Hand-over after the visit to the fruit and vegetable packer.

They need a two-finger soft pneumatic gripper module. Two modules face each other on a robot arm and pick soft, often wet goods without bruising them. They would take about 300 modules a year. Price matters at a middling level: they pay for hygiene, not for luxury.

**Work**
- Goods are 70 mm long and up, and both fingers should touch them.
- Payload is 150 g per finger, working against the facing module.
- Each finger presses with 5 N at the middle of its gripping length.
- From rest, each fingertip moves at least 25 mm towards the work and 25 mm away from it.
- The tips turn 45 degrees round a fruit within 50 ms.
- In trays, the resting fingers go down into 25 mm gaps and reach at least 60 mm below the body.
- The goods may drop when the air is vented.

**Fitting in**
- At most 75 mm wide, 50 mm front to back with the air connection, and 105 mm below the carrying plate.
- At most 120 g.
- The plate is 3.7 mm thick. It takes two M5 screws 40 mm apart, into threads in the module. On some arms a single M5 midway between them must do.

**Air**
- One 6 mm tube supplies each module, at -0.5 to +1.0 bar and never above 1.2 bar. Their pump can give 2 bar, so they will set and limit it.
- There is no electricity at the gripper.

**Life and surroundings**
- Ten million grips at 1 bar.
- Food contact and daily wash-down. Juice and water must stay out of the joints.
- The plant's fitter replaces one worn finger with hand tools and keeps the rest.

## Design

**What the fruit asks of a finger**

A finger carries 0.15 × 9.81 = 1.5 N by friction. With the 5 N asked for, that takes a friction of 0.3, which is fair for silicone on most skins but leaves nothing to spare on wet ones. So I size the finger for its gripping force, and the 25 mm gap in the tray limits how deep I can make the finger to get it.

I first look at a passive flexible wedge, closed by a cylinder. It needs 25 mm of stroke each way, with sliding seals in the juice. A hollow finger that bends under its own pressure has no sliding parts, and the supply's vacuum opens it for nothing.

A smooth hollow finger is easiest to clean, but its back has to stretch. For 45 degrees, a back 17 mm from the gripping wall grows by 0.79 × 17 = 13 mm over some 50 mm, about a quarter. At a modulus of about 3.6 N/mm², a back 18 mm wide and 1 mm thick resists with 17 N, or 0.29 N m. One bar in that chamber gives only about 0.1 × 240 mm² × 8.6 mm = 0.21 N m. So the back becomes a bellows, whose ribs unfold.

The finger is silicone of 60 Shore A, 77 mm long and 20 mm wide, and about 22 mm deep over ribs and pads. Six ribs get lower towards a 4.4 mm blade at the tip. Their walls are 1 mm, and slightly more in the last two ribs. The valleys are the hoops that hold the pressure, so they get 1.3 to 2 mm and large inside radii. The gripping wall is 2 to 3 mm thick at the grooves, where it bends, and 3.4 to 7 mm behind the ribs, where it would bulge. Seven pads stand 2.2 mm proud on it. This wall is also the bearing and the return spring.

The valley at the root sets the force. One bar on about 170 mm², the bellows' area halfway between valley and crest, acts 6.8 mm from the middle of the gripping wall and gives 0.12 N m. The middle pad is 29.7 mm below that valley, so it presses with 4 N. The tip pad, 55 mm below, gives a little over 2 N. At 1.2 bar the middle pad comes to about 4.7 N. These are forces of a straight finger, and they fall as it curls. A deeper finger would give more, but the 25 mm gap has room for only about 1 mm more if some play is to stay.

**Two fingers on one breath of air**

At 40 mm pitch the fingers measure 60 mm over their outsides, so both land on a 70 mm fruit. A 55 mm pitch would measure 75 mm over the fingers, so their outer edges would hang off that fruit, and the body would be about 80 mm wide, over the limit. Both fingers share one port. Each stops by itself on the work, so separate valves would gain little.

The air goes through a bought push-in fitting, a 4.5 mm cross gallery, a ring-shaped chamber over each finger and three 1.5 mm holes into the bellows. The narrowest shared passage is the fitting's 2.5 mm hexagon, 5.4 mm². I estimate that a finger holds 5.5 cm³ at rest and 10 cm³ curled. Two fingers then need 2 × (10 × 2 - 5.5) = 29 cm³ of free air. At roughly 1 cm³ per millisecond that takes 30 ms.

The closed gallery decides how the manifold is made. Milled from solid, it would be cross-drilled and plugged, which adds a leak path and a crevice. In aluminium its roughly 26 cm³ would weigh 70 g, and the module would pass 120 g. A moulding tool doesn't pay at 300 a year. I sinter it in PA12, with the gallery wide enough to blow the powder out. Sintered faces are too rough for O-rings, so the seats, insert holes and port are milled. The body is then tumbled, and impregnated and lacquered with food-grade products, because sintered nylon is porous.

**One screw holds a rubber finger**

Gluing fails the service demand, and a clamping frame with several screws adds crevices. Instead, a stainless insert sits behind a silicone lip in the finger's head, and one M3 x 20 screw pulls it up from above.

At 0.7 N m that screw pulls with 700 to 1,200 N. Outside its O-ring groove, the head would bear on only 14.5 mm² of nylon: 83 N/mm², well above what PA12 bears. So a stainless bush carries the force from the screw head down to the insert, steel on steel. At its foot 1,200 N on 8.7 mm² makes 138 N/mm², which 304 takes, as it yields at about 200. The screw leaves the nylon only the force of the squeezed lip, about 100 N, or under 7 N/mm² at the bush's shoulder.

The same stop sets the seal. The lip is 4 mm high and is squeezed by 0.8 mm, however hard the fitter pulls. A white acetal ring round the neck keeps the lip from stretching over the insert. The D-shaped collar, 22 mm wide, goes into a 20.6 mm socket. That clocks the finger and keeps juice out.

Insert and bush are turned from bar, and the insert's flats and air holes are then milled. The ring is laser-cut from 1 mm sheet, with no tool to pay for. The fingers are moulded round a core in a mould of two halves, parted down the middle of the ribs, and blown off through the 12 mm mouth.

**Hanging it up**

Three M5 thread inserts stand in a row at 20 mm pitch, so the outer two or the middle one can carry the module. With 5 N on each finger 59 mm below the plate, the moment is 0.59 N m. Even if a narrow plate left only a 5 mm lever, that would pull with about 120 N. Self-tapping inserts go in cold and don't spread the slim bosses, which have 1.4 mm of wall behind them. The fitting screws into the nylon itself, up to its shoulder, at only 0.3 N m.

Left open, the wells over the finger screws and an unused M5 thread would hold water. Flush silicone plugs close them. Those over the screws are moulded 0.2 mm over size, and the one in the middle thread is held by the thread's crests. An arm with a single middle screw leaves two threads empty, so a second thread plug goes in the box.

Assembly starts with the M5 inserts, then the bushes with their O-rings, then the fitting. Each finger gets its insert and ring on the bench and is pushed into its socket, ribs towards the port. O-rings and M3 screws follow from above, then a leak test under pressure and vacuum, and last the plugs over the screws and in the middle thread. For a worn finger, the plug is picked out and one screw comes out, and plug and O-ring are renewed. If the plate covers that screw, the module comes off first.

**Against the brief**

- Size: met, within 75 x 50 x 105 mm. It is 64.8 mm wide, 42 mm front to back over fitting and screw heads, and 93 mm below the plate. The larger fingers that the force needs, at 64 mm over both, stay under it.
- Mass: met, at about 100 g of the 120 allowed, and under 110 g with the larger fingers, whose silicone weighs about 4 g more.
- Reach and gap: met, with 68 mm below the body where 60 is asked and about 22 mm of depth, or 23 mm with the larger fingers. Their added width lies along the gap.
- 70 mm goods: met, at 60 mm over both fingers, and still at 64 mm with the larger ones.
- Tip travel: to be tested. With the bend shared evenly among the six valleys, a turn of 45 degrees moves the tip pad only about 23 mm in and 25 mm back. I expect a free finger to turn some 85 degrees at +1 bar and 60 degrees back at -0.5 bar, which gives over 30 mm each way.
- 5 N at mid-length: missed at 1 bar, with 4 N, and still just missed at 1.2 bar, with 4.7 N. Below its head, the finger must become 24 mm wide and 1 mm deeper: the root's 170 mm² grow by a fifth and then a tenth to some 220 mm², 7.3 mm from the wall's middle, which by calculation gives 0.1 × 220 × 7.3 / 29.7 = 5.4 N at 1 bar, held straight. If that falls evenly to nothing at 85 degrees, a turn of 45 degrees leaves 5.4 × 40 / 85 = 2.5 N. I ask the buyer at what turn the 5 N is needed; at 45 degrees the root must give twice the moment, and I have to work out another finger. I still have to work out how the wider bellows and its chamber run into the 22 mm collar, so that they close into a sound solid for the mould. The force is then to be tested, and so is the demoulding, since a core some 60 mm round stretches the mouth's 38 mm by about 60%. The model that follows still has the 20 mm finger, and I won't release it until that is put right.
- 150 g per finger: missed for wet goods, and to be tested for dry ones. By calculation a straight finger carries it at rest, on the middle pads, with a friction of 0.4, but a curled one presses less: at 2.5 N even the larger finger needs 0.6, so wet goods miss it. It is also missed for wet goods held by the tips alone: 0.3 × 2.1 N carries 64 g, and less while the arm accelerates. The larger finger brings that to only 64 × 5.4 / 3.9 = 89 g at rest, so I ask the buyer whether wet goods held either way can be kept below what a test on the moving arm allows.
- Bruising: to be tested on the softest goods. All 5 N on one middle pad of 17.2 × 3.4 mm would press with 0.09 N/mm².
- 50 ms: to be tested, with the customer's length of tube. The larger fingers need about 1.3 × 29 = 38 cm³ of free air, which takes 38 ms at the same rate.
- Pressure: I expect the bellows to balloon near 1.8 bar, and at 24 mm of width near 1.8 × 20 / 24 = 1.5 bar. That clears 1.2 bar but not the pump's 2 bar, so the limiter is essential. To be tested.
- Ten million grips: to be tested on moulded fingers. The parting line runs through the stretched ribs, where tears can start. That stays open: their strain has to be worked out, and if they tear there, the mould must part along the flanks.
- Plate, M5 screws, 6 mm tube and no electricity: met, with the outer threads 2 × 20 = 40 mm apart and 12 - 3.7 = 8.3 mm of screw in 10 mm holes.
- Food contact and wash-down: the materials are chosen for it, and the sealing is to be tested, that of the plugs included. Flush silicone plugs close the wells over the finger screws and every unused M5 thread. They make more small parts to check at wash-down, and any that work loose could fall into the food, so they then need a retaining bead. The model has no seal yet between module and plate or under the M5 heads, and needs both.
- Finger replacement: met with hand tools, if the spare finger comes with its insert and ring fitted.
- Cost: not costed. Parts and mould must be priced for 300 modules a year before release.

design.py (build123d, millimetres) builds the pieces and their assembly, and ends with product, the parts list, where each made piece names the folder of its shop programs. Its other words: bodies: what moves as one, the first standing still; joins: how the copies of a body hold; joints: a tree, each at 0 in the pose drawn; order: each copy with the way it comes from, and how far; show: about six seconds of the product at work; stands: false if it is held, hung or bolted down; mounted: what a wall, door or bench holds; flexes: a piece that bends as the hinge; part_of: the larger machine; yearly: how many are made in a year; spec: the ratings, loads, sizes and flows of such a product; drives: what moves each axis; tools: tool points with their payload; tolerances: datums, sizes and fits that matter, by piece.

FILE: design.py
"""Two-finger soft pneumatic gripper module: two silicone bellows fingers in a manifold with one air port."""

import functools
import math
from bisect import bisect
from itertools import accumulate

from build123d import *


# Layout: z = 0 at the fingertips, y = 0 on the fixing screws; the ribs and the port face -y, the pads +y
FINGER_PITCH = 40
FINGER_X = (-FINGER_PITCH / 2, FINGER_PITCH / 2)

# Finger, outside
FINGER_LENGTH, FINGER_WIDTH = 77, 20
WAIST = 0.3  # each flank draws in so far at a valley and along the tip
BACK_Y, BACK_CORNER = 9.5, 1.2  # the gripping wall, under the pads
TIP_THICKNESS = 4.4
COLLAR_TOP, COLLAR_FOOT, COLLAR_WIDTH = 70.4, 64, 22
COLLAR_CORNER, COLLAR_EDGE = 1.8, 0.6
# Fullness of the outline in plan (2 is an ellipse, more is squarer); ribs and valleys: the first and the last
RIB_FULLNESS, VALLEY_FULLNESS, COLLAR_FULLNESS, TIP_FULLNESS = (2.65, 2.2), (2.7, 2.05), 2.7, 3.5
# The bellows from the side, from the collar down to the tip: (z, y, radius) of each crest and of the valley under it
WAVES = [
    (COLLAR_TOP, -COLLAR_WIDTH / 2, 5), (COLLAR_FOOT, -3.9, 1.3),
    (59.5, -10.0, 2.9), (55.0, -3.4, 1.3),
    (50.5, -9.3, 2.9), (46.0, -2.8, 1.3),
    (41.5, -8.4, 2.9), (37.0, -1.9, 1.3),
    (32.4, -7.2, 2.9), (27.8, -0.6, 1.3),
    (23.3, -5.4, 2.7), (19.2, 1.1, 1.0),
    (14.6, -3.4, 2.7), (6.6, BACK_Y - TIP_THICKNESS, 4),
]
WAVE_STEPS, NOSE_STEPS = 7, 16  # outlines from a crest to a valley, and points round the nose
PAD_PITCH, PAD_FIRST_Z, PAD_FACE_Y = 8.5, 8.8, 11.7
PAD_WIDTHS = (16, 16, 16, 17.2, 17.2, 17.2, 17.2)  # from the tip up
PAD_HEIGHT, PAD_DRAFT, PAD_CORNER, PAD_EDGE = 3.4, 8, 0.5, 0.3
PAD_Z = [PAD_FIRST_Z + k * PAD_PITCH for k in range(len(PAD_WIDTHS))]
GROOVE_WIDTH, GROOVE_DEPTH = 6, 1.3
GROOVE_Z = [z + PAD_PITCH / 2 for z in PAD_Z]

# Finger's head and its ring: D-shaped outlines as (width, radius of the two rear corners), each step as (z, outline) below and above
STEP_Z, RING_Z, RING_THICKNESS = 73, 74.2, 1
RING_TOP = RING_Z + RING_THICKNESS
RING_OUTSIDE, RING_INSIDE, STEP_OUTLINE = (18, 5.3), (16.2, 4.4), (19.6, 2.5)
BARB_OUTLINE, LIP_OUTLINE = (16.8, 4.7), (15.6, 4.1)  # the ring drops over the lip, and the cone leads it over a barb of 0.3
HEAD_STEPS = [
    [(COLLAR_TOP, STEP_OUTLINE), (STEP_Z, STEP_OUTLINE)],
    [(STEP_Z, (18.4, 4.5)), (RING_Z, (17.2, 4.8))],
    [(RING_Z, RING_INSIDE), (RING_TOP, RING_INSIDE)],
    [(RING_TOP, BARB_OUTLINE), (FINGER_LENGTH, LIP_OUTLINE)],
]

# Finger, inside, in 60 Shore A, from the collar down: (wall at the nose, wall on the flanks, y of the chamber's back, its two corners).
# Thin ribs unfold and give the force, thick and well rounded valleys are the hoops that hold the pressure,
# and the gripping wall is thick behind the ribs, so that it doesn't bulge
RIBS = [(1, 1, 2.5, 1.3), (1, 1, 2.5, 1.3), (1, 1, 3, 1.3), (1, 1, 4, 1.3), (1, 1.1, 5, 1.3), (1.2, 1.3, 5.5, 1.3)]
VALLEYS = [(2, 1.7, 6, 2.8), (1.7, 1.8, 6, 2.8), (1.6, 1.8, 6, 2.8), (1.4, 1.7, 6.2, 3), (1.3, 1.8, 6.4, 2.5), (1.3, 1.9, 6.6, 1.8)]
VALLEY_REACH = 0.35  # a valley's sizes run out over this share of the ribs' pitch
CHAMBER_END, CHAMBER_STEPS = 1.5, 90  # radius of the floor's edge in the sixth rib, and outlines from there to the throat
MOUTH_D, MOUTH_CHAMFER = 12, 0.3  # stretches by less than half over the mould's core
THROAT_Z, THROAT_FLAT = 69.5, 2  # the chamber ends in the head insert's seat, as wide as the mouth and with a short flat back
LIP_SQUEEZE = 0.8  # a fifth of the lip round the mouth, which keeps the air in
COLLAR_SQUEEZE = 0.7  # a fifth of the collar's wall, which keeps juice and wash water out of the socket
CEILING_Z = FINGER_LENGTH - LIP_SQUEEZE

# Head insert: it stops on the foot of the seal bush, just under the socket's ceiling, and so sets the lip's squeeze.
# A mandrel in its thread, with a pin in the air hole that faces the ribs, presses it into the finger
INSERT_TOP = CEILING_Z - 0.3
INSERT_FOOT, INSERT_SHOULDER = 68, STEP_Z
INSERT_FLANGE_D, INSERT_FLATS, INSERT_FLATS_TOP = 15, 13.4, 71.8  # the shoulder stays round above the flats, and backs the lip all round
INSERT_NECK_D = MOUTH_D + 0.2
INSERT_NOSE_D, INSERT_LEAD = MOUTH_D - 1, 2.6  # the lead-in cone starts inside the mouth
INSERT_CHAMFER = 0.3
INSERT_GUIDE_D, INSERT_GUIDE_CHAMFER, INSERT_THREAD = 3.2, 0.2, 6  # a plain bore leads the screw to the thread
AIR_HOLES, AIR_HOLE_D, AIR_HOLE_R, AIR_HOLE_START = 3, 1.5, 3.2, -90

# Manifold
UNDERSIDE_Z, TOP_Z = 68, 93
LOBE_R, LOBE_CORNER = 12.4, 2.7
BRIDGE_FRONT_Y, BRIDGE_Z = -9.5, 73
BRIDGE_EDGE, BRIDGE_BLEND, ARCH_EDGE = 1.9, 2.5, 1.5
TOP_EDGE, LOWER_EDGE = 1.2, 0.7
MOUNT_X, MOUNT_Y = (FINGER_X[0], 0, FINGER_X[1]), 9.7
BOSS_R, BOSS_LENGTH, BOSS_END, BOSS_BLEND = 4.9, 12, 1.5, 1.5  # their lower ends
PORT_Z = 81
PORT_FACE_D, PORT_FACE_DEPTH, PORT_THREAD = 9.2, 0.3, 7  # a spot face behind the fitting, and M5 tapped square to it
PORT_Y = BRIDGE_FRONT_Y + PORT_FACE_DEPTH
GALLERY_D = 4.5  # wide enough to blow the powder round both corners
PLENUM_D, PLENUM_TOP = 10, 80.5  # a ring of air round the seal bush
SOCKET_LEAD = 0.5
COUNTERBORE_D, COUNTERBORE_CHAMFER = 7.3, 0.5
SCREW_SEAT_Z, BUSH_HOLE_D = 89, 5.6

# Seal bush: a steel sleeve from the screw's head down to the head insert. It takes the screw's 700 to 1200 N, so that its shoulder
# puts only the lip's 100 N on the polyamide, and its knurl takes the 0.7 N m; z = 0 at its foot
BUSH_LENGTH, BUSH_BORE, BUSH_LEAD = SCREW_SEAT_Z - INSERT_TOP, 3.2, 0.3
BUSH_D, BUSH_HEAD = COUNTERBORE_D - 0.1, 3.6
BUSH_Z = SCREW_SEAT_Z - BUSH_HEAD
BUSH_FOOT_D, BUSH_TAPER = 2 * AIR_HOLE_R - AIR_HOLE_D, 3  # the foot tapers, to lead into its bore and to leave the air holes free
BUSH_PILOT_D, BUSH_KNURL_D, BUSH_KNURL = BUSH_HOLE_D - 0.1, BUSH_HOLE_D + 0.1, 4.5  # the knurl is drawn plain, at its mean diameter
SEAL_CORD, SEAL_GROOVE_DEPTH = 1, 0.8  # both O-rings are squeezed by a fifth
SCREW_SEAL_BORE, SCREW_GROOVE_D = 3, 5.4  # O-ring 3 x 1 under the screw's head
BUSH_SEAL_BORE, BUSH_GROOVE_WIDTH, BUSH_GROOVE_LAND = 5.5, 1.3, 0.7  # O-ring 5.5 x 1 in the counterbore
BUSH_GROOVE_D = COUNTERBORE_D - 2 * SEAL_GROOVE_DEPTH
BUSH_SEAL_Z = BUSH_Z + BUSH_GROOVE_LAND + BUSH_GROOVE_WIDTH / 2

# Thin-walled self-tapping inserts M5, M7 x 0.8 outside: they cut their way in cold, and neither melt nor spread the slim bosses
M5_INSERT_D, M5_INSERT_PITCH = 7, 0.8
M5_INSERT_LENGTH, M5_HOLE_D, M5_HOLE_DEPTH = 8, 6.5, 10

# Fixing screw, ISO 7380-2 M3 x 20 with a TX10 drive, tightened to 0.7 N m, steel on steel
M3, M3_PITCH, M3_LENGTH = 3, 0.5, 20
M3_FLANGE_D, M3_FLANGE_HEIGHT, M3_DOME_D, M3_HEAD_HEIGHT = 6.9, 0.7, 5.2, 1.65
TX_POINTS, TX_ROOTS, TX_LOBE_R, TX_DEPTH = 2.8, 2.05, 0.55, 1.1

# Silicone plugs, flush with the manifold's top: one over each fixing screw, and one in the M5 thread that the arm leaves free
PLUG_SQUEEZE = 0.1  # all round; the thread's crests bite deeper
SCREW_PLUG_LENGTH, THREAD_PLUG_LENGTH = 2.2, 4

# Mounting screw: hygienic hexagon flange screw M5 x 12
M5, M5_PITCH, M5_LENGTH = 5, 0.8, 12
HEX_FLATS, HEX_CORNERS, HEX_CHAMFER, HEX_TURN = 8, 8.7, 0.25, 21
M5_FLANGE_D, M5_FLANGE_RIM, M5_FLANGE_HEIGHT, M5_SCREW_HEAD = 11.4, 1.1, 1.7, 5.5
PLATE_GAP = 3.7  # room for the plate that carries the module

# Push-in fitting, M5 to 6 x 1 tube; z = 0 on the spot face, where its shoulder stops at 0.3 N m, with thread lock
TUBE_D, TUBE_PLAY = 6, 0.2
FITTING_D, FITTING_LENGTH = 10, 14.5
FITTING_THREAD = 5
PORT_CORE_D = M5 - M5_PITCH  # the port is drawn as it is sintered, at the core size, so that the tap has stock to cut
FITTING_NECK_D, FITTING_SHOULDER = 8.8, 3.1
FITTING_GROOVE_D = 7.4  # shuts in an O-ring 5 x 1, and squeezes it by a fifth
FITTING_KEY = 2.5  # hexagon socket, which is also the air passage
FITTING_BORE, FITTING_LIP = 8.4, 1
TUBE_STOP_Z, TUBE_SEAL_Z, TUBE_SEAL_CORD, TUBE_SEAL_ROOM = 3, 5, 1.5, 2  # the tube squeezes the ring by a fifth, and the groove leaves it room to spread
GRAB_Z, GRAB_HEIGHT, GRAB_SHEET, GRAB_TEETH = TUBE_SEAL_Z + TUBE_SEAL_ROOM, 2.4, 0.2, 8
SLEEVE_D, SLEEVE_END, SLEEVE_COLLAR = 7.8, 17.4, 1.3
COLLAR_OVAL, COLLAR_TURN = (12.2, 10.6), 60

# Work: each finger curls along its whole length; the turn of its tip is taken as one hinge in the second valley
BEND_Y, BEND_Z = 4.5, WAVES[3][0]
OPEN_ANGLE, CLOSE_ANGLE = -80, 85  # with nothing in the way: where the ribs meet (-0.5 bar opens some 60 of it), and at 1 bar
READY_ANGLE, GRIP_ANGLE = -45, 45  # at -0.4 bar, and round a fruit
RATED_BAR, PEAK_BAR, GRIP_SECONDS = 1, 1.2, 0.05
TIP_NEWTONS = (2.3, 2.9)  # set above the 2.1 and 2.5 N that a straight finger's tip gives by calculation at these two pressures; the force falls to nothing at the free angle
GRIP_NEWTONS, GRIP_PAD = 5, 3
PAYLOAD_KG = 0.15


def mix(a, b, share):
    return a + (b - a) * share


def ease(value, start, end):
    """Rises smoothly from 0 at start to 1 at end."""
    return (1 - math.cos(math.pi * min(max((value - start) / (end - start), 0), 1))) / 2


def d_outline(width, corner):
    """A half round toward -y, square with two rounded corners toward +y."""
    half = width / 2
    with BuildSketch() as outline:
        with BuildLine():
            ThreePointArc((-half, 0), (0, -half), (half, 0))
            FilletPolyline((half, 0), (half, half), (-half, half), (-half, 0), radius=corner)
        make_face()
    return outline.sketch


def bellows_line(waves, steps):
    """Stations down a chain of arcs and their tangents, crest first: z and y at the nose, z at the back, and how far it is into a valley."""
    stations = []
    for k, ((z0, y0, r0), (z1, y1, r1)) in enumerate(zip(waves, waves[1:])):
        way = 1 if k % 2 == 0 else -1
        across, drop = way * (y1 - y0) - r0 - r1, z0 - z1
        straight = math.sqrt(across**2 + drop**2 - (r0 + r1) ** 2)
        turn = math.atan2(across, drop) + math.atan2(r0 + r1, straight)
        for i in range(steps):
            run = i / steps * ((r0 + r1) * turn + straight)
            first = min(run / r0, turn)
            along = min(max(run - r0 * turn, 0), straight)
            left = turn - max(run - r0 * turn - straight, 0) / r1
            z = z0 - r0 * math.sin(first) - along * math.cos(turn) - r1 * (math.sin(turn) - math.sin(left))
            y = y0 + way * (r0 * (1 - math.cos(first)) + along * math.sin(turn) + r1 * (math.cos(left) - math.cos(turn)))
            stations.append((z, y, mix(z0, z1, i / steps), ease(i / steps, *(0, 1)[::way])))
    z, y, _ = waves[-1]
    return stations + [(z, y, z, 1 - len(waves) % 2)]


def nose_point(angle, z_nose, y_nose, z_back, y_back, half, corner, fullness):
    """A point of the finger's oval nose, at an angle from the right flank. It leans from z_nose to z_back, so that the ribs fade into the flanks."""
    across, forward = math.cos(angle), abs(math.sin(angle))
    reach = (abs(across) ** fullness + forward**fullness) ** (-1 / fullness)
    return Vector(half * across * reach, mix(y_back - corner, y_nose, forward * reach), mix(z_back, z_nose, forward**2))


def finger_section(*row):
    """One outline of the finger, from the sizes that nose_point takes: an oval nose and a flat back with round corners."""
    _, y_nose, z_back, y_back, half, corner, _ = row
    step = math.pi / NOSE_STEPS
    points = [nose_point(k * step, *row) for k in range(NOSE_STEPS + 1)]
    front = Edge.make_spline(points, [Vector(0, way * (y_back - corner - y_nose) * step, 0) for way in (-1, 1)], parameters=list(range(len(points))), scale=False)
    left, right = Vector(corner - half, y_back, z_back), Vector(half - corner, y_back, z_back)
    return Wire([front, Edge.make_tangent_arc(points[-1], (0, 1, 0), left), Edge.make_line(left, right), Edge.make_tangent_arc(right, (1, 0, 0), points[0])])


def collar_section(z, inset):
    half = COLLAR_WIDTH / 2 - inset
    return Face(finger_section(z, -half, z, half, half, COLLAR_CORNER - inset, COLLAR_FULLNESS))


def fullness_at(z, valley):
    down = ease(z, WAVES[2][0], WAVES[-3][0])
    return mix(mix(*RIB_FULLNESS, down), mix(*VALLEY_FULLNESS, down), valley)


def skin_rows(steps):
    """The sizes of the finger's outlines, from the collar down to the blade."""
    rows = []
    (rib_z, _, _), (tip_z, _, _) = WAVES[-2:]
    for z_nose, y_nose, z, valley in bellows_line(WAVES, steps):
        flare = ease(z, COLLAR_FOOT, COLLAR_TOP)
        groove = max(ease(abs(z - g), GROOVE_WIDTH / 2, 0) for g in GROOVE_Z)
        half = mix(FINGER_WIDTH / 2 - WAIST * valley, COLLAR_WIDTH / 2, flare)
        y_back = mix(BACK_Y - GROOVE_DEPTH * groove, COLLAR_WIDTH / 2, flare)
        corner = mix(BACK_CORNER + WAIST * groove, COLLAR_CORNER, flare)
        fullness = mix(mix(fullness_at(z, valley), TIP_FULLNESS, ease(z, rib_z, tip_z)), COLLAR_FULLNESS, flare**2)
        rows.append((z_nose, y_nose, z, y_back, half, corner, fullness))
    return rows


def skin_sections():
    """The finger's outlines from the collar down to the rounded end of the tip."""
    sections = [finger_section(*row) for row in skin_rows(WAVE_STEPS)]
    tip_z, tip_y, _ = WAVES[-1]
    r, last = TIP_THICKNESS / 2, math.radians(80)
    blade = [(mix(tip_z, r, k / 4), 0) for k in range(1, 4)]
    end = [(r * (1 - math.sin(last * k / 4) / math.sin(last)), r * (1 - math.cos(last * k / 4))) for k in range(5)]
    for z, inset in blade + end:
        sections.append(finger_section(z, tip_y + inset, z, BACK_Y - inset, FINGER_WIDTH / 2 - WAIST - inset, BACK_CORNER * (1 - inset / r), TIP_FULLNESS))
    return sections


def inner_outline(above, row, below, nose_wall, flank_wall, y_back, corner):
    """One outline of the skin, set in square to it by its walls: the points of the nose, and last the middle of the back."""

    def inner(angle, flank):
        along = nose_point(angle, *above) - nose_point(angle, *below)
        across = nose_point(angle + 0.01, *row) - nose_point(angle - 0.01, *row)
        return nose_point(angle, *row) + across.cross(along).normalized() * mix(nose_wall, flank_wall, flank)

    # The nose starts where the chamber's corner ends
    start, step = math.pi / 4, math.pi / 8
    while step > 1e-4:
        start, step = start + math.copysign(step, inner(start, 1).Y - y_back + corner), step / 2
    nose = [inner(mix(start, math.pi - start, k / NOSE_STEPS), abs(2 * k / NOSE_STEPS - 1)) for k in range(NOSE_STEPS + 1)]
    return [*nose, Vector(0, y_back, nose_point(0, *row).Z)]


def chamber_outlines(steps=3 * WAVE_STEPS):
    """The air chamber from the round throat down into the sixth rib."""
    rows, ribs = skin_rows(steps), []
    for k in range(steps, (len(WAVES) - 2) * steps + 1):
        wave = (k - steps) / (2 * steps)  # whole at a valley, a half at a crest
        valley = ease(abs(wave - round(wave)), VALLEY_REACH, 0)
        sizes = [mix(*pair, valley) for pair in zip(RIBS[int(wave)], VALLEYS[min(round(wave), len(VALLEYS) - 1)])]
        ribs.append(inner_outline(*rows[k - 1 : k + 2], *sizes))
    # The first valley opens into the throat
    r = MOUTH_D / 2
    ring = [*(Vector(r, 0).rotate(Axis.Z, -180 * k / NOSE_STEPS) for k in range(NOSE_STEPS + 1)), Vector(0, r - THROAT_FLAT / 2)]
    throat = []
    for k in range(steps, 0, -1):
        share = ease(mix(COLLAR_FOOT, THROAT_Z, k / steps), COLLAR_FOOT, INSERT_FOOT)
        throat.append([Vector(mix(p.X, q.X, share), mix(p.Y, q.Y, share), mix(p.Z, THROAT_Z, k / steps)) for p, q in zip(ribs[0], ring)])
    # The floor has a round edge
    last, floor = ribs[-1], []
    middle = (last[NOSE_STEPS // 2] + last[-1]) / 2
    for k in range(1, steps + 1):
        turn = math.radians(70) * k / steps
        inset, level = CHAMBER_END * (1 - math.cos(turn)), middle.Z - CHAMBER_END * math.sin(turn)
        floor.append([Vector(p.X * (1 - inset / last[0].X), mix(p.Y, middle.Y, inset / (last[-1].Y - middle.Y)), level + (p.Z - middle.Z) * (1 - k / steps)) for p in last])
    return throat + ribs + floor


def chamber_section(nose, back):
    """A curve through the points of the nose, closed by two round corners and a flat back."""
    end, lead = nose[0], (nose[0] * 3 - nose[1] * 4 + nose[2]) / 2
    way = Vector(lead.X, lead.Y).normalized()
    r = (back.Y - end.Y) / (1 + way.X)
    pull, start = 4 / 3 * r * math.tan(math.acos(-way.X) / 4), Vector(end.X - r * way.Y, back.Y, back.Z)
    right = [start, start + Vector(pull, 0), end + way * pull, end]
    left = [Vector(-p.X, p.Y, p.Z) for p in reversed(right)]
    front = Edge.make_spline(nose, [-lead, Vector(-lead.X, lead.Y, lead.Z)], parameters=list(range(len(nose))), scale=False)
    return Wire([front, Edge.make_bezier(*left), Edge.make_line(left[-1], start), Edge.make_bezier(*right)])


def chamber_sections():
    """The chamber's outlines at even steps, for a smooth loft."""
    outlines, sections = chamber_outlines(), []
    run = [0, *accumulate(sum((q - p).length for p, q in zip(a, b)) for a, b in zip(outlines, outlines[1:]))]
    for i in range(CHAMBER_STEPS + 1):
        at = run[-1] * i / CHAMBER_STEPS
        k = min(bisect(run, at), len(run) - 1)
        *nose, back = (mix(p, q, (at - run[k - 1]) / (run[k] - run[k - 1])) for p, q in zip(outlines[k - 1], outlines[k]))
        sections.append(chamber_section(nose, back))
    return sections


def insert_flange():
    """The head insert's flange: a cone leads it into the finger's mouth, and two flats under the shoulder keep it from turning."""
    r = INSERT_FLANGE_D / 2
    with BuildPart() as flange:
        with BuildSketch(Plane.XZ):
            Polygon((0, INSERT_FOOT), (INSERT_NOSE_D / 2, INSERT_FOOT), (r, INSERT_FOOT + INSERT_LEAD), (r, INSERT_SHOULDER - INSERT_CHAMFER), (r - INSERT_CHAMFER, INSERT_SHOULDER), (0, INSERT_SHOULDER), align=None)
        revolve(axis=Axis.Z)
        with BuildSketch():
            with GridLocations(0, INSERT_FLATS + r, 1, 2):
                Rectangle(INSERT_FLANGE_D, r)
        extrude(amount=INSERT_FLATS_TOP, mode=Mode.SUBTRACT)
    return flange.part


@functools.cache
def finger_outside():
    """The whole finger before its chamber is taken out."""
    with BuildPart() as finger:
        # Collar, bellows and tip
        add(Solid.make_loft(skin_sections()))
        # Stepped head, with the ring's groove
        loft([collar_section(COLLAR_TOP, 0.1), collar_section(COLLAR_TOP + COLLAR_EDGE, COLLAR_EDGE)], ruled=True)
        for step in HEAD_STEPS:
            loft([Plane.XY.offset(z) * d_outline(*outline).face() for z, outline in step], ruled=True)
        # Gripping pads
        with BuildPart() as pads:
            with BuildSketch(Plane.XZ.offset(-PAD_FACE_Y)):
                for z, width in zip(PAD_Z, PAD_WIDTHS):
                    with Locations((0, z)):
                        RectangleRounded(width, PAD_HEIGHT, PAD_CORNER)
            extrude(amount=PAD_FACE_Y - BACK_Y + GROOVE_DEPTH, taper=-PAD_DRAFT)
            fillet(pads.edges().group_by(Axis.Y)[-1], PAD_EDGE)
    return finger.part


@functools.cache
def finger_inside():
    """The air chamber, the head insert's seat and the mouth."""
    r = MOUTH_D / 2
    with BuildPart() as room:
        add(Solid.make_loft(chamber_sections()))
        add(insert_flange())
        with BuildSketch(Plane.XZ):
            Polygon((0, INSERT_SHOULDER), (r, INSERT_SHOULDER), (r, FINGER_LENGTH - 2 * MOUTH_CHAMFER), (r + MOUTH_CHAMFER, FINGER_LENGTH), (0, FINGER_LENGTH), align=None)
        revolve(axis=Axis.Z)
    return room.part


def make_finger():
    with BuildPart() as finger:
        add(finger_outside())
        add(finger_inside(), mode=Mode.SUBTRACT)
    return finger.part


def make_head_insert():
    with BuildPart() as insert:
        add(insert_flange())
        with BuildSketch(Plane.XY.offset(INSERT_SHOULDER)):
            Circle(INSERT_NECK_D / 2)
        extrude(amount=INSERT_TOP - INSERT_SHOULDER)
        chamfer(insert.edges().sort_by(Axis.Z)[-1], INSERT_CHAMFER)
        with Locations((0, 0, INSERT_TOP)):
            Hole(M3 / 2)
            CounterSinkHole(INSERT_GUIDE_D / 2, INSERT_GUIDE_D / 2 + INSERT_GUIDE_CHAMFER, INSERT_TOP - INSERT_FOOT - INSERT_THREAD, 90)
            with PolarLocations(AIR_HOLE_R, AIR_HOLES, start_angle=AIR_HOLE_START):
                Hole(AIR_HOLE_D / 2)
    return insert.part


def make_head_ring():
    with BuildPart() as ring:
        with BuildSketch():
            add(d_outline(*RING_OUTSIDE))
            add(d_outline(*RING_INSIDE), mode=Mode.SUBTRACT)
        extrude(amount=RING_THICKNESS)
    return ring.part


def make_manifold():
    fingers, mounts = [(x, 0) for x in FINGER_X], [(x, MOUNT_Y, TOP_Z) for x in MOUNT_X]
    with BuildPart() as manifold:
        # Two D-shaped lobes
        with BuildSketch(Plane.XY.offset(UNDERSIDE_Z)) as lobes:
            with Locations(fingers):
                Circle(LOBE_R)
                Rectangle(2 * LOBE_R, LOBE_R, align=(Align.CENTER, Align.MIN))
            corners = lobes.vertices().group_by(Axis.Y)[-1].sort_by(Axis.X)
            fillet([corners[0], corners[-1]], LOBE_CORNER)
        extrude(amount=TOP_Z - UNDERSIDE_Z)
        # The bridge, blended into them
        with BuildSketch(Plane.YZ) as bridge:
            Polygon((BRIDGE_FRONT_Y, BRIDGE_Z), (LOBE_R, BRIDGE_Z), (LOBE_R, TOP_Z), (BRIDGE_FRONT_Y, TOP_Z), align=None)
            fillet(bridge.vertices().group_by(Axis.Y)[0].sort_by(Axis.X)[0], BRIDGE_EDGE)
        extrude(amount=FINGER_PITCH / 2, both=True)
        fillet(manifold.edges().filter_by(Axis.Y).filter_by_position(Axis.Z, BRIDGE_Z - 0.1, BRIDGE_Z + 0.1), BRIDGE_BLEND)
        rear_edges = manifold.faces().sort_by(Axis.Y)[-1].edges()
        fillet(rear_edges.filter_by_position(Axis.X, -LOBE_R, LOBE_R).filter_by_position(Axis.Z, UNDERSIDE_Z + 0.1, BRIDGE_Z + 0.1), ARCH_EDGE)
        # Bosses round the mounting threads, which stand out of the rear face
        with BuildPart() as bosses:
            with Locations(mounts):
                Cylinder(BOSS_R, BOSS_LENGTH, align=(Align.CENTER, Align.CENTER, Align.MAX))
            fillet(bosses.edges().group_by(Axis.Z)[0], BOSS_END)
        fillet(manifold.edges(Select.NEW).filter_by(Axis.Z).filter_by_position(Axis.Y, LOBE_R - 0.1, LOBE_R + 0.1), BOSS_BLEND)
        fillet(manifold.faces().sort_by(Axis.Z)[-1].edges(), TOP_EDGE)
        fillet(manifold.edges().group_by(Axis.Z)[0], LOWER_EDGE)
        # Finger sockets: one straight bore, which clocks the finger and squeezes its collar from the mouth on; the ceiling is the lip's seal face
        with BuildSketch(Plane.XY.offset(UNDERSIDE_Z)):
            with Locations(fingers):
                add(collar_section(0, COLLAR_SQUEEZE))
        extrude(amount=CEILING_Z - UNDERSIDE_Z, dir=(0, 0, 1), mode=Mode.SUBTRACT)
        chamfer([edge for face in manifold.faces().group_by(Axis.Z)[0] for edge in face.inner_wires()[0].edges()], SOCKET_LEAD)
        # Air: a chamber over each finger, the cross gallery, and the port
        with BuildSketch(Plane.XY.offset(CEILING_Z)):
            with Locations(fingers):
                Circle(PLENUM_D / 2)
        extrude(amount=PLENUM_TOP - CEILING_Z, mode=Mode.SUBTRACT)
        with Locations((0, 0, PORT_Z)):
            Cylinder(GALLERY_D / 2, FINGER_PITCH, rotation=(0, 90, 0), mode=Mode.SUBTRACT)
        with Locations(Plane((0, BRIDGE_FRONT_Y, PORT_Z), z_dir=(0, -1, 0))):
            CounterBoreHole(PORT_CORE_D / 2, PORT_FACE_D / 2, PORT_FACE_DEPTH, -BRIDGE_FRONT_Y)
        # Seats of the seal bushes
        with Locations([(x, 0, TOP_Z) for x in FINGER_X]):
            CounterSinkHole(COUNTERBORE_D / 2, COUNTERBORE_D / 2 + COUNTERBORE_CHAMFER, TOP_Z - BUSH_Z, 90)
            Hole(BUSH_HOLE_D / 2, TOP_Z - PLENUM_TOP)
        # Pilot holes of the M5 inserts
        with Locations(mounts):
            CounterSinkHole(M5_HOLE_D / 2, M5_INSERT_D / 2, M5_HOLE_DEPTH, 90)
    return manifold.part


def make_seal_bush():
    bore, pilot, knurl, head, root = (d / 2 for d in (BUSH_BORE, BUSH_PILOT_D, BUSH_KNURL_D, BUSH_D, BUSH_GROOVE_D))
    shoulder = BUSH_LENGTH - BUSH_HEAD
    with BuildPart() as bush:
        with BuildSketch(Plane.XZ):
            Polygon((bore, 0), (BUSH_FOOT_D / 2, 0), (pilot, BUSH_TAPER), (pilot, shoulder - BUSH_KNURL - BUSH_LEAD), (knurl, shoulder - BUSH_KNURL),
                    (knurl, shoulder), (head, shoulder), (head, BUSH_LENGTH), (bore, BUSH_LENGTH), align=None)
            with Locations((root, BUSH_SEAL_Z - INSERT_TOP)):
                Rectangle(SEAL_CORD, BUSH_GROOVE_WIDTH, align=(Align.MIN, Align.CENTER), mode=Mode.SUBTRACT)
        revolve(axis=Axis.Z)
        with Locations((0, 0, BUSH_LENGTH)):
            Hole(SCREW_GROOVE_D / 2, SEAL_GROOVE_DEPTH)
    return bush.part


def make_m5_insert():
    with BuildPart() as insert:
        Cylinder(M5_INSERT_D / 2, M5_INSERT_LENGTH, align=(Align.CENTER, Align.CENTER, Align.MAX))
        chamfer(insert.edges().sort_by(Axis.Z)[0], M5_INSERT_PITCH / 2)
        CounterSinkHole(M5 / 2, (M5 + M5_PITCH / 2) / 2, M5_INSERT_LENGTH, 90)
    return insert.part


def make_fixing_screw():
    crown, rim = (M3 / 2, M3_HEAD_HEIGHT), (M3_DOME_D / 2, M3_FLANGE_HEIGHT)
    with BuildPart() as screw:
        with BuildSketch(Plane.XZ):
            with BuildLine():
                Polyline(crown, (0, M3_HEAD_HEIGHT), (0, -M3_LENGTH), (M3 / 2, -M3_LENGTH), (M3 / 2, 0), (M3_FLANGE_D / 2, 0), (M3_FLANGE_D / 2, M3_FLANGE_HEIGHT - 0.2), rim)
                RadiusArc(rim, crown, -M3_DOME_D / 2)
            make_face()
        revolve(axis=Axis.Z)
        chamfer(screw.edges().sort_by(Axis.Z)[0], 0.7 * M3_PITCH)
        with BuildSketch(Plane.XY.offset(M3_HEAD_HEIGHT)):
            Circle(TX_POINTS / 2)
            with PolarLocations(TX_ROOTS / 2 + TX_LOBE_R, 6):
                Circle(TX_LOBE_R, mode=Mode.SUBTRACT)
        extrude(amount=-TX_DEPTH, mode=Mode.SUBTRACT)
    return screw.part


def silicone_plug(hole, edge, length):
    """A stem that fills a hole and its chamfered mouth; z = 0 on its flush top."""
    r = hole / 2 + PLUG_SQUEEZE
    with BuildPart() as plug:
        with BuildSketch(Plane.XZ):
            Polygon((0, 0), (0, -length), (r, -length), (r, PLUG_SQUEEZE - edge), (hole / 2 + edge, 0), align=None)
        revolve(axis=Axis.Z)
    return plug.part


def make_screw_plug():
    return silicone_plug(COUNTERBORE_D, COUNTERBORE_CHAMFER, SCREW_PLUG_LENGTH)


def make_thread_plug():
    return silicone_plug(M5, M5_PITCH / 4, THREAD_PLUG_LENGTH)


def o_ring(bore, cord):
    with BuildPart() as seal:
        Torus((bore + cord) / 2, cord / 2)
    return seal.part


def make_screw_seal():
    return o_ring(SCREW_SEAL_BORE, SEAL_CORD)


def make_bush_seal():
    return o_ring(BUSH_SEAL_BORE, SEAL_CORD)


def make_mounting_screw():
    rim, crown = (M5_FLANGE_D - M5_FLANGE_RIM) / 2, HEX_FLATS / 2 - 0.1
    with BuildPart() as screw:
        with BuildSketch(Plane.XZ):
            Polygon((0, 0), (HEX_CORNERS / 2, 0), (HEX_CORNERS / 2, M5_SCREW_HEAD - HEX_CHAMFER), (crown, M5_SCREW_HEAD), (0, M5_SCREW_HEAD), align=None)
        revolve(axis=Axis.Z)
        with BuildSketch():
            RegularPolygon(HEX_FLATS / 2, 6, major_radius=False)
        extrude(amount=M5_SCREW_HEAD, mode=Mode.INTERSECT)
        with BuildSketch(Plane.XZ):
            with BuildLine():
                Polyline((rim, M5_FLANGE_RIM), (crown, M5_FLANGE_HEIGHT), (0, M5_FLANGE_HEIGHT), (0, -M5_LENGTH), (M5 / 2, -M5_LENGTH), (M5 / 2, 0), (rim, 0))
                ThreePointArc((rim, 0), (M5_FLANGE_D / 2, M5_FLANGE_RIM / 2), (rim, M5_FLANGE_RIM))
            make_face()
        revolve(axis=Axis.Z)
        chamfer(screw.edges().sort_by(Axis.Z)[0], 0.7 * M5_PITCH)
    return screw.part


def make_fitting_body():
    r, bore, tube, lip = FITTING_D / 2, FITTING_BORE / 2, (TUBE_D + TUBE_PLAY) / 2, FITTING_LENGTH - FITTING_LIP
    with BuildPart() as body:
        with BuildSketch(Plane.XZ):
            Polygon((0, -FITTING_THREAD), (M5 / 2, -FITTING_THREAD), (M5 / 2, SEAL_GROOVE_DEPTH), (FITTING_GROOVE_D / 2, SEAL_GROOVE_DEPTH), (FITTING_GROOVE_D / 2, 0),
                    (FITTING_NECK_D / 2, 0), (FITTING_NECK_D / 2, SEAL_GROOVE_DEPTH), (r, FITTING_SHOULDER), (r, FITTING_LENGTH), (SLEEVE_D / 2, FITTING_LENGTH),
                    (SLEEVE_D / 2, lip), (bore, lip), (bore, TUBE_SEAL_Z), (tube, TUBE_SEAL_Z), (tube, TUBE_STOP_Z), (0, TUBE_STOP_Z), align=None)
        revolve(axis=Axis.Z)
        ends = body.edges().group_by(Axis.Z)
        chamfer([ends[0][0], ends[-1].sort_by(SortBy.LENGTH)[-1]], M5_PITCH / 2)
        with BuildSketch():
            RegularPolygon(FITTING_KEY / 2, 6, major_radius=False)
        extrude(amount=FITTING_THREAD, both=True, mode=Mode.SUBTRACT)
    return body.part


def make_release_sleeve():
    r, catch, nose = SLEEVE_D / 2, FITTING_LENGTH - FITTING_LIP, GRAB_Z + GRAB_HEIGHT
    with BuildPart() as sleeve:
        with BuildSketch(Plane.XY.offset(SLEEVE_END)):
            Ellipse(COLLAR_OVAL[0] / 2, COLLAR_OVAL[1] / 2)
        extrude(amount=-SLEEVE_COLLAR)
        fillet(sleeve.edges().filter_by(GeomType.ELLIPSE), 0.2)
        with BuildSketch(Plane.XZ):
            Polygon((0, nose), (r - 0.4, nose), (r, nose + 1), (r, catch - 1), (FITTING_BORE / 2 - 0.05, catch), (r, catch), (r, SLEEVE_END), (0, SLEEVE_END), align=None)
        revolve(axis=Axis.Z)
        with Locations((0, 0, SLEEVE_END)):
            CounterSinkHole((TUBE_D + TUBE_PLAY) / 2, TUBE_D / 2 + 0.3, SLEEVE_END, 90)
    return sleeve.part


def make_grab_ring():
    """A thin cup: its floor keeps the tube seal in, and its teeth lean inward and bite the tube."""
    r, wall, tube, bite = FITTING_BORE / 2, FITTING_BORE / 2 - GRAB_SHEET, (TUBE_D + TUBE_PLAY) / 2, (TUBE_D - TUBE_PLAY) / 2
    with BuildPart() as ring:
        with BuildSketch(Plane.XZ):
            Polygon((tube, 0), (r, 0), (r, GRAB_HEIGHT), (wall, GRAB_HEIGHT), (bite, GRAB_HEIGHT / 2), (bite, GRAB_HEIGHT / 2 - GRAB_SHEET),
                    (wall, GRAB_HEIGHT - 1.5 * GRAB_SHEET), (wall, GRAB_SHEET), (tube, GRAB_SHEET), align=None)
        revolve(axis=Axis.Z)
        with BuildSketch(Plane.XY.offset(2 * GRAB_SHEET)):
            with PolarLocations(bite, GRAB_TEETH):
                Rectangle(1.6, 0.5)
        extrude(amount=GRAB_HEIGHT, mode=Mode.SUBTRACT)
    return ring.part


def make_tube_seal():
    return o_ring(FITTING_BORE - 2 * TUBE_SEAL_CORD, TUBE_SEAL_CORD)


def make_thread_seal():
    return o_ring(M5, SEAL_CORD)


if __name__ == "__main__":
    finger, head_insert, head_ring = make_finger(), make_head_insert(), make_head_ring()
    seal_bush, bush_seal, screw_seal, fixing_screw = make_seal_bush(), make_bush_seal(), make_screw_seal(), make_fixing_screw()
    screw_plug, m5_insert, mounting_screw = make_screw_plug(), make_m5_insert(), make_mounting_screw()
    port = Location((0, PORT_Y, PORT_Z), (90, 0, COLLAR_TURN))
    assembly = Compound(children=[
        Location((0, 0, 0)) * make_manifold(),  # Manifold-1
        *[Location((x, 0, 0)) * finger for x in FINGER_X],  # Finger
        *[Location((x, 0, 0)) * head_insert for x in FINGER_X],  # Head insert
        *[Location((x, 0, RING_Z)) * head_ring for x in FINGER_X],  # Head ring
        *[Location((x, 0, INSERT_TOP)) * seal_bush for x in FINGER_X],  # Seal bush
        *[Location((x, 0, BUSH_SEAL_Z)) * bush_seal for x in FINGER_X],  # Bush seal
        *[Location((x, 0, SCREW_SEAT_Z - SEAL_GROOVE_DEPTH / 2)) * screw_seal for x in FINGER_X],  # Screw seal
        *[Location((x, 0, SCREW_SEAT_Z)) * fixing_screw for x in FINGER_X],  # Fixing screw
        *[Location((x, 0, TOP_Z)) * screw_plug for x in FINGER_X],  # Screw plug
        Location((0, MOUNT_Y, TOP_Z)) * make_thread_plug(),  # Thread plug-1
        *[Location((x, MOUNT_Y, TOP_Z)) * m5_insert for x in MOUNT_X],  # M5 insert
        *[Location((x, MOUNT_Y, TOP_Z + PLATE_GAP), (0, 0, HEX_TURN)) * mounting_screw for x in FINGER_X],  # Mounting screw
        port * make_fitting_body(),  # Fitting body-1
        port * make_release_sleeve(),  # Release sleeve-1
        port * Location((0, 0, GRAB_Z)) * make_grab_ring(),  # Grab ring-1
        port * Location((0, 0, TUBE_SEAL_Z + TUBE_SEAL_ROOM / 2)) * make_tube_seal(),  # Tube seal-1
        port * Location((0, 0, SEAL_GROOVE_DEPTH / 2)) * make_thread_seal(),  # Thread seal-1
    ])


def thread(male, d, pitch, start, end):
    return [{"male": male, "d": d, "pitch": pitch, "from": start, "to": end}]


FITTING = "push-in fitting M5 for 6 mm tube, -1 to 10 bar, with O-ring 5 x 1 and thread lock"
SIDES = {"left": 1, "right": 2}
RATED_TORQUE, PEAK_TORQUE = (newtons * (BEND_Z - PAD_FIRST_Z) / 1000 for newtons in TIP_NEWTONS)

product = {
    "name": "Two-finger soft pneumatic gripper module",
    "yearly": 300,
    "part_of": "parallel gripper of two facing modules on a robot arm",
    "pieces": {
        "Manifold": {"folder": "manifold", "material": "PA12", "finish": "#9a9892 paint",
                     "threads": thread(False, M5, M5_PITCH, [0, PORT_Y, PORT_Z], [0, PORT_Y + PORT_THREAD, PORT_Z])},
        "Finger": {"folder": "finger", "material": "silicone", "finish": "#2f7fab rubber"},
        "Head insert": {"folder": "head_insert", "material": "stainless steel 304", "finish": "stainless steel",
                        "threads": thread(False, M3, M3_PITCH, [0, 0, INSERT_FOOT + INSERT_THREAD], [0, 0, INSERT_FOOT])},
        "Head ring": {"folder": "head_ring", "material": "acetal (POM)", "finish": "white plastic"},
        "Seal bush": {"folder": "seal_bush", "material": "stainless steel 304", "finish": "stainless steel"},
        "Bush seal": {"bought": "ORING 5.5x1", "material": "rubber EPDM"},
        "Screw seal": {"bought": "ORING 3x1", "material": "rubber EPDM"},
        "Fixing screw": {"bought": "flanged button head screw ISO 7380-2 M3x20 TX10, stainless A2", "material": "stainless steel 304", "finish": "stainless steel", "grams": 1.3,
                         "threads": thread(True, M3, M3_PITCH, [0, 0, 0], [0, 0, -M3_LENGTH])},
        "Screw plug": {"folder": "screw_plug", "material": "silicone", "finish": "#2f7fab rubber"},
        "Thread plug": {"folder": "thread_plug", "material": "silicone", "finish": "#2f7fab rubber"},
        "M5 insert": {"bought": "thin-walled self-tapping thread insert M5, M7 x 0.8 outside, 8 long, stainless", "material": "stainless steel 303", "finish": "stainless steel", "grams": 1.1,
                      "threads": thread(False, M5, M5_PITCH, [0, 0, 0], [0, 0, -M5_INSERT_LENGTH]) + thread(True, M5_INSERT_D, -M5_INSERT_PITCH, [0, 0, 0], [0, 0, -M5_INSERT_LENGTH])},
        "Mounting screw": {"bought": "hygienic hexagon flange screw M5x12, stainless A4", "material": "stainless steel 316", "finish": "stainless steel", "grams": 4.5,
                           "threads": thread(True, M5, M5_PITCH, [0, 0, 0], [0, 0, -M5_LENGTH])},
        "Fitting body": {"bought": FITTING, "material": "stainless steel 316", "finish": "stainless steel", "grams": 4.5,
                         "threads": thread(True, M5, M5_PITCH, [0, 0, 0], [0, 0, -FITTING_THREAD])},
        "Release sleeve": {"bought": FITTING, "material": "acetal (POM)", "finish": "#b6b4af plastic", "grams": 0.3},
        "Grab ring": {"bought": FITTING, "material": "stainless spring steel 301", "finish": "stainless steel", "grams": 0.1},
        "Tube seal": {"bought": FITTING, "material": "rubber NBR", "finish": "black rubber", "grams": 0.04},
        "Thread seal": {"bought": FITTING, "material": "rubber NBR", "finish": "grey rubber", "grams": 0.02},
    },
    "bodies": {"manifold": ["Manifold-1"], **{f"{side} finger": [f"Finger-{k}"] for side, k in SIDES.items()}},
    "joins": [
        *[[f"Seal bush-{k}", "Manifold-1", "press"] for k in SIDES.values()],
        *[[f"Screw plug-{k}", "Manifold-1", "press"] for k in SIDES.values()],
        ["Thread plug-1", "M5 insert-2", "press"],
        *[[f"{piece}-{k}", f"Finger-{k}", "snap"] for piece in ("Head insert", "Head ring") for k in SIDES.values()],
    ],
    "joints": [{"name": f"{side} curl", "type": "hinge", "on": "manifold", "moves": f"{side} finger", "at": [FINGER_X[k - 1], BEND_Y, BEND_Z], "axis": [1, 0, 0],
                "range": [OPEN_ANGLE, CLOSE_ANGLE], "flexes": f"Finger-{k}"} for side, k in SIDES.items()],
    # The only supply is air, from a pump unit that stands apart and gives -0.5 to 2 bar; it is set to 1 bar and limited to 1.2.
    # It goes through a 6 x 1 tube to the fitting: port, gallery, the ring round each seal bush, three holes in the head insert, bellows.
    # Venting it relaxes both fingers. There are no electrics.
    "drives": [{"joint": f"{side} curl", "by": [f"Head insert-{k}", f"Finger-{k}"], "rated": RATED_TORQUE, "peak": PEAK_TORQUE, "speed": GRIP_ANGLE / GRIP_SECONDS}
               for side, k in SIDES.items()],
    "tools": [{"on": f"Finger-{k}", "at": [FINGER_X[k - 1], PAD_FACE_Y, PAD_FIRST_Z], "payload_kg": PAYLOAD_KG} for k in SIDES.values()],
    "order": [
        {"put": ["Manifold-1"]},
        {"put": ["M5 insert-1", "M5 insert-2", "M5 insert-3"], "from": [0, 0, 1], "travel": 15},
        *[step for side, k in SIDES.items() for step in (
            {"group": f"{side} bush set", "steps": [{"put": [f"Seal bush-{k}"]}, {"put": [f"Bush seal-{k}"], "from": [0, 0, -1], "travel": 15}]},
            {"put": [f"@{side} bush set"], "from": [0, 0, 1], "travel": 20})],
        {"put": ["Fitting body-1", "Release sleeve-1", "Grab ring-1", "Tube seal-1", "Thread seal-1"], "from": [0, -1, 0], "travel": 15},
        *[step for side, k in SIDES.items() for step in (
            {"group": f"{side} finger set", "steps": [
                {"put": [f"Finger-{k}"]},
                {"put": [f"Head insert-{k}"], "from": [0, 0, 1], "travel": 15},
                {"put": [f"Head ring-{k}"], "from": [0, 0, 1], "travel": 10}]},
            {"put": [f"@{side} finger set"], "from": [0, 0, -1], "travel": 20})],
        {"put": ["Screw seal-1", "Screw seal-2"], "from": [0, 0, 1], "travel": 12},
        {"put": ["Fixing screw-1", "Fixing screw-2"], "from": [0, 0, 1], "travel": 30},
        {"put": ["Screw plug-1", "Screw plug-2", "Thread plug-1"], "from": [0, 0, 1], "travel": 10},
        {"put": ["Mounting screw-1", "Mounting screw-2"], "from": [0, 0, 1], "travel": 15},
    ],
    # Vacuum opens the fingers, pressure closes them and holds, venting lets go
    "show": [{"move": {f"{side} curl": angle for side in SIDES}, "seconds": seconds} for angle, seconds in ((READY_ANGLE, 1.5), (GRIP_ANGLE - 10, 1.5), (GRIP_ANGLE, 1.5), (0, 1.5))],
    "stands": False,
    # The carrying plate belongs to the user's tool; the two mounting screws stand proud by its thickness, and clamp it once it is there
    "mounted": ["Manifold-1", "Mounting screw-1", "Mounting screw-2"],
    "tolerances": {
        # The groove's depth, the bush's length and the neck's height set the squeeze of the seals
        "Seal bush": {"datums": [[(BUSH_D + SCREW_GROOVE_D) / 4, 0, BUSH_LENGTH]],
                      "features": [{"at": [(SCREW_GROOVE_D + BUSH_BORE) / 4, 0, BUSH_LENGTH - SEAL_GROOVE_DEPTH], "place": 0.03}]},
        "Head insert": {"datums": [[(INSERT_NECK_D + PLENUM_D) / 4, 0, INSERT_TOP]],
                        "features": [{"at": [(INSERT_FLANGE_D + INSERT_NECK_D) / 4, 0, INSERT_SHOULDER], "place": 0.05}]},
    },
    "spec": {
        "grams": 100,
        "use": "wet, food, washed down",
        "mates": [["M5 insert-2", "M5"]],
        "loads": [*[{"in": copy, "bar": PEAK_BAR} for copy in ("Manifold-1", "Finger-1", "Finger-2")],
                  *[{"on": f"Finger-{k}", "newtons": GRIP_NEWTONS, "way": [0, -1, 0], "at": [FINGER_X[k - 1], PAD_FACE_Y, PAD_Z[GRIP_PAD]]} for k in SIDES.values()]],
        "flows": [{"of": "air", "bar": RATED_BAR, "in": [0, PORT_Y - FITTING_LENGTH, PORT_Z], "out": [x, 0, WAVES[-4][0]], "bore": AIR_HOLE_D} for x in FINGER_X],
    },
}
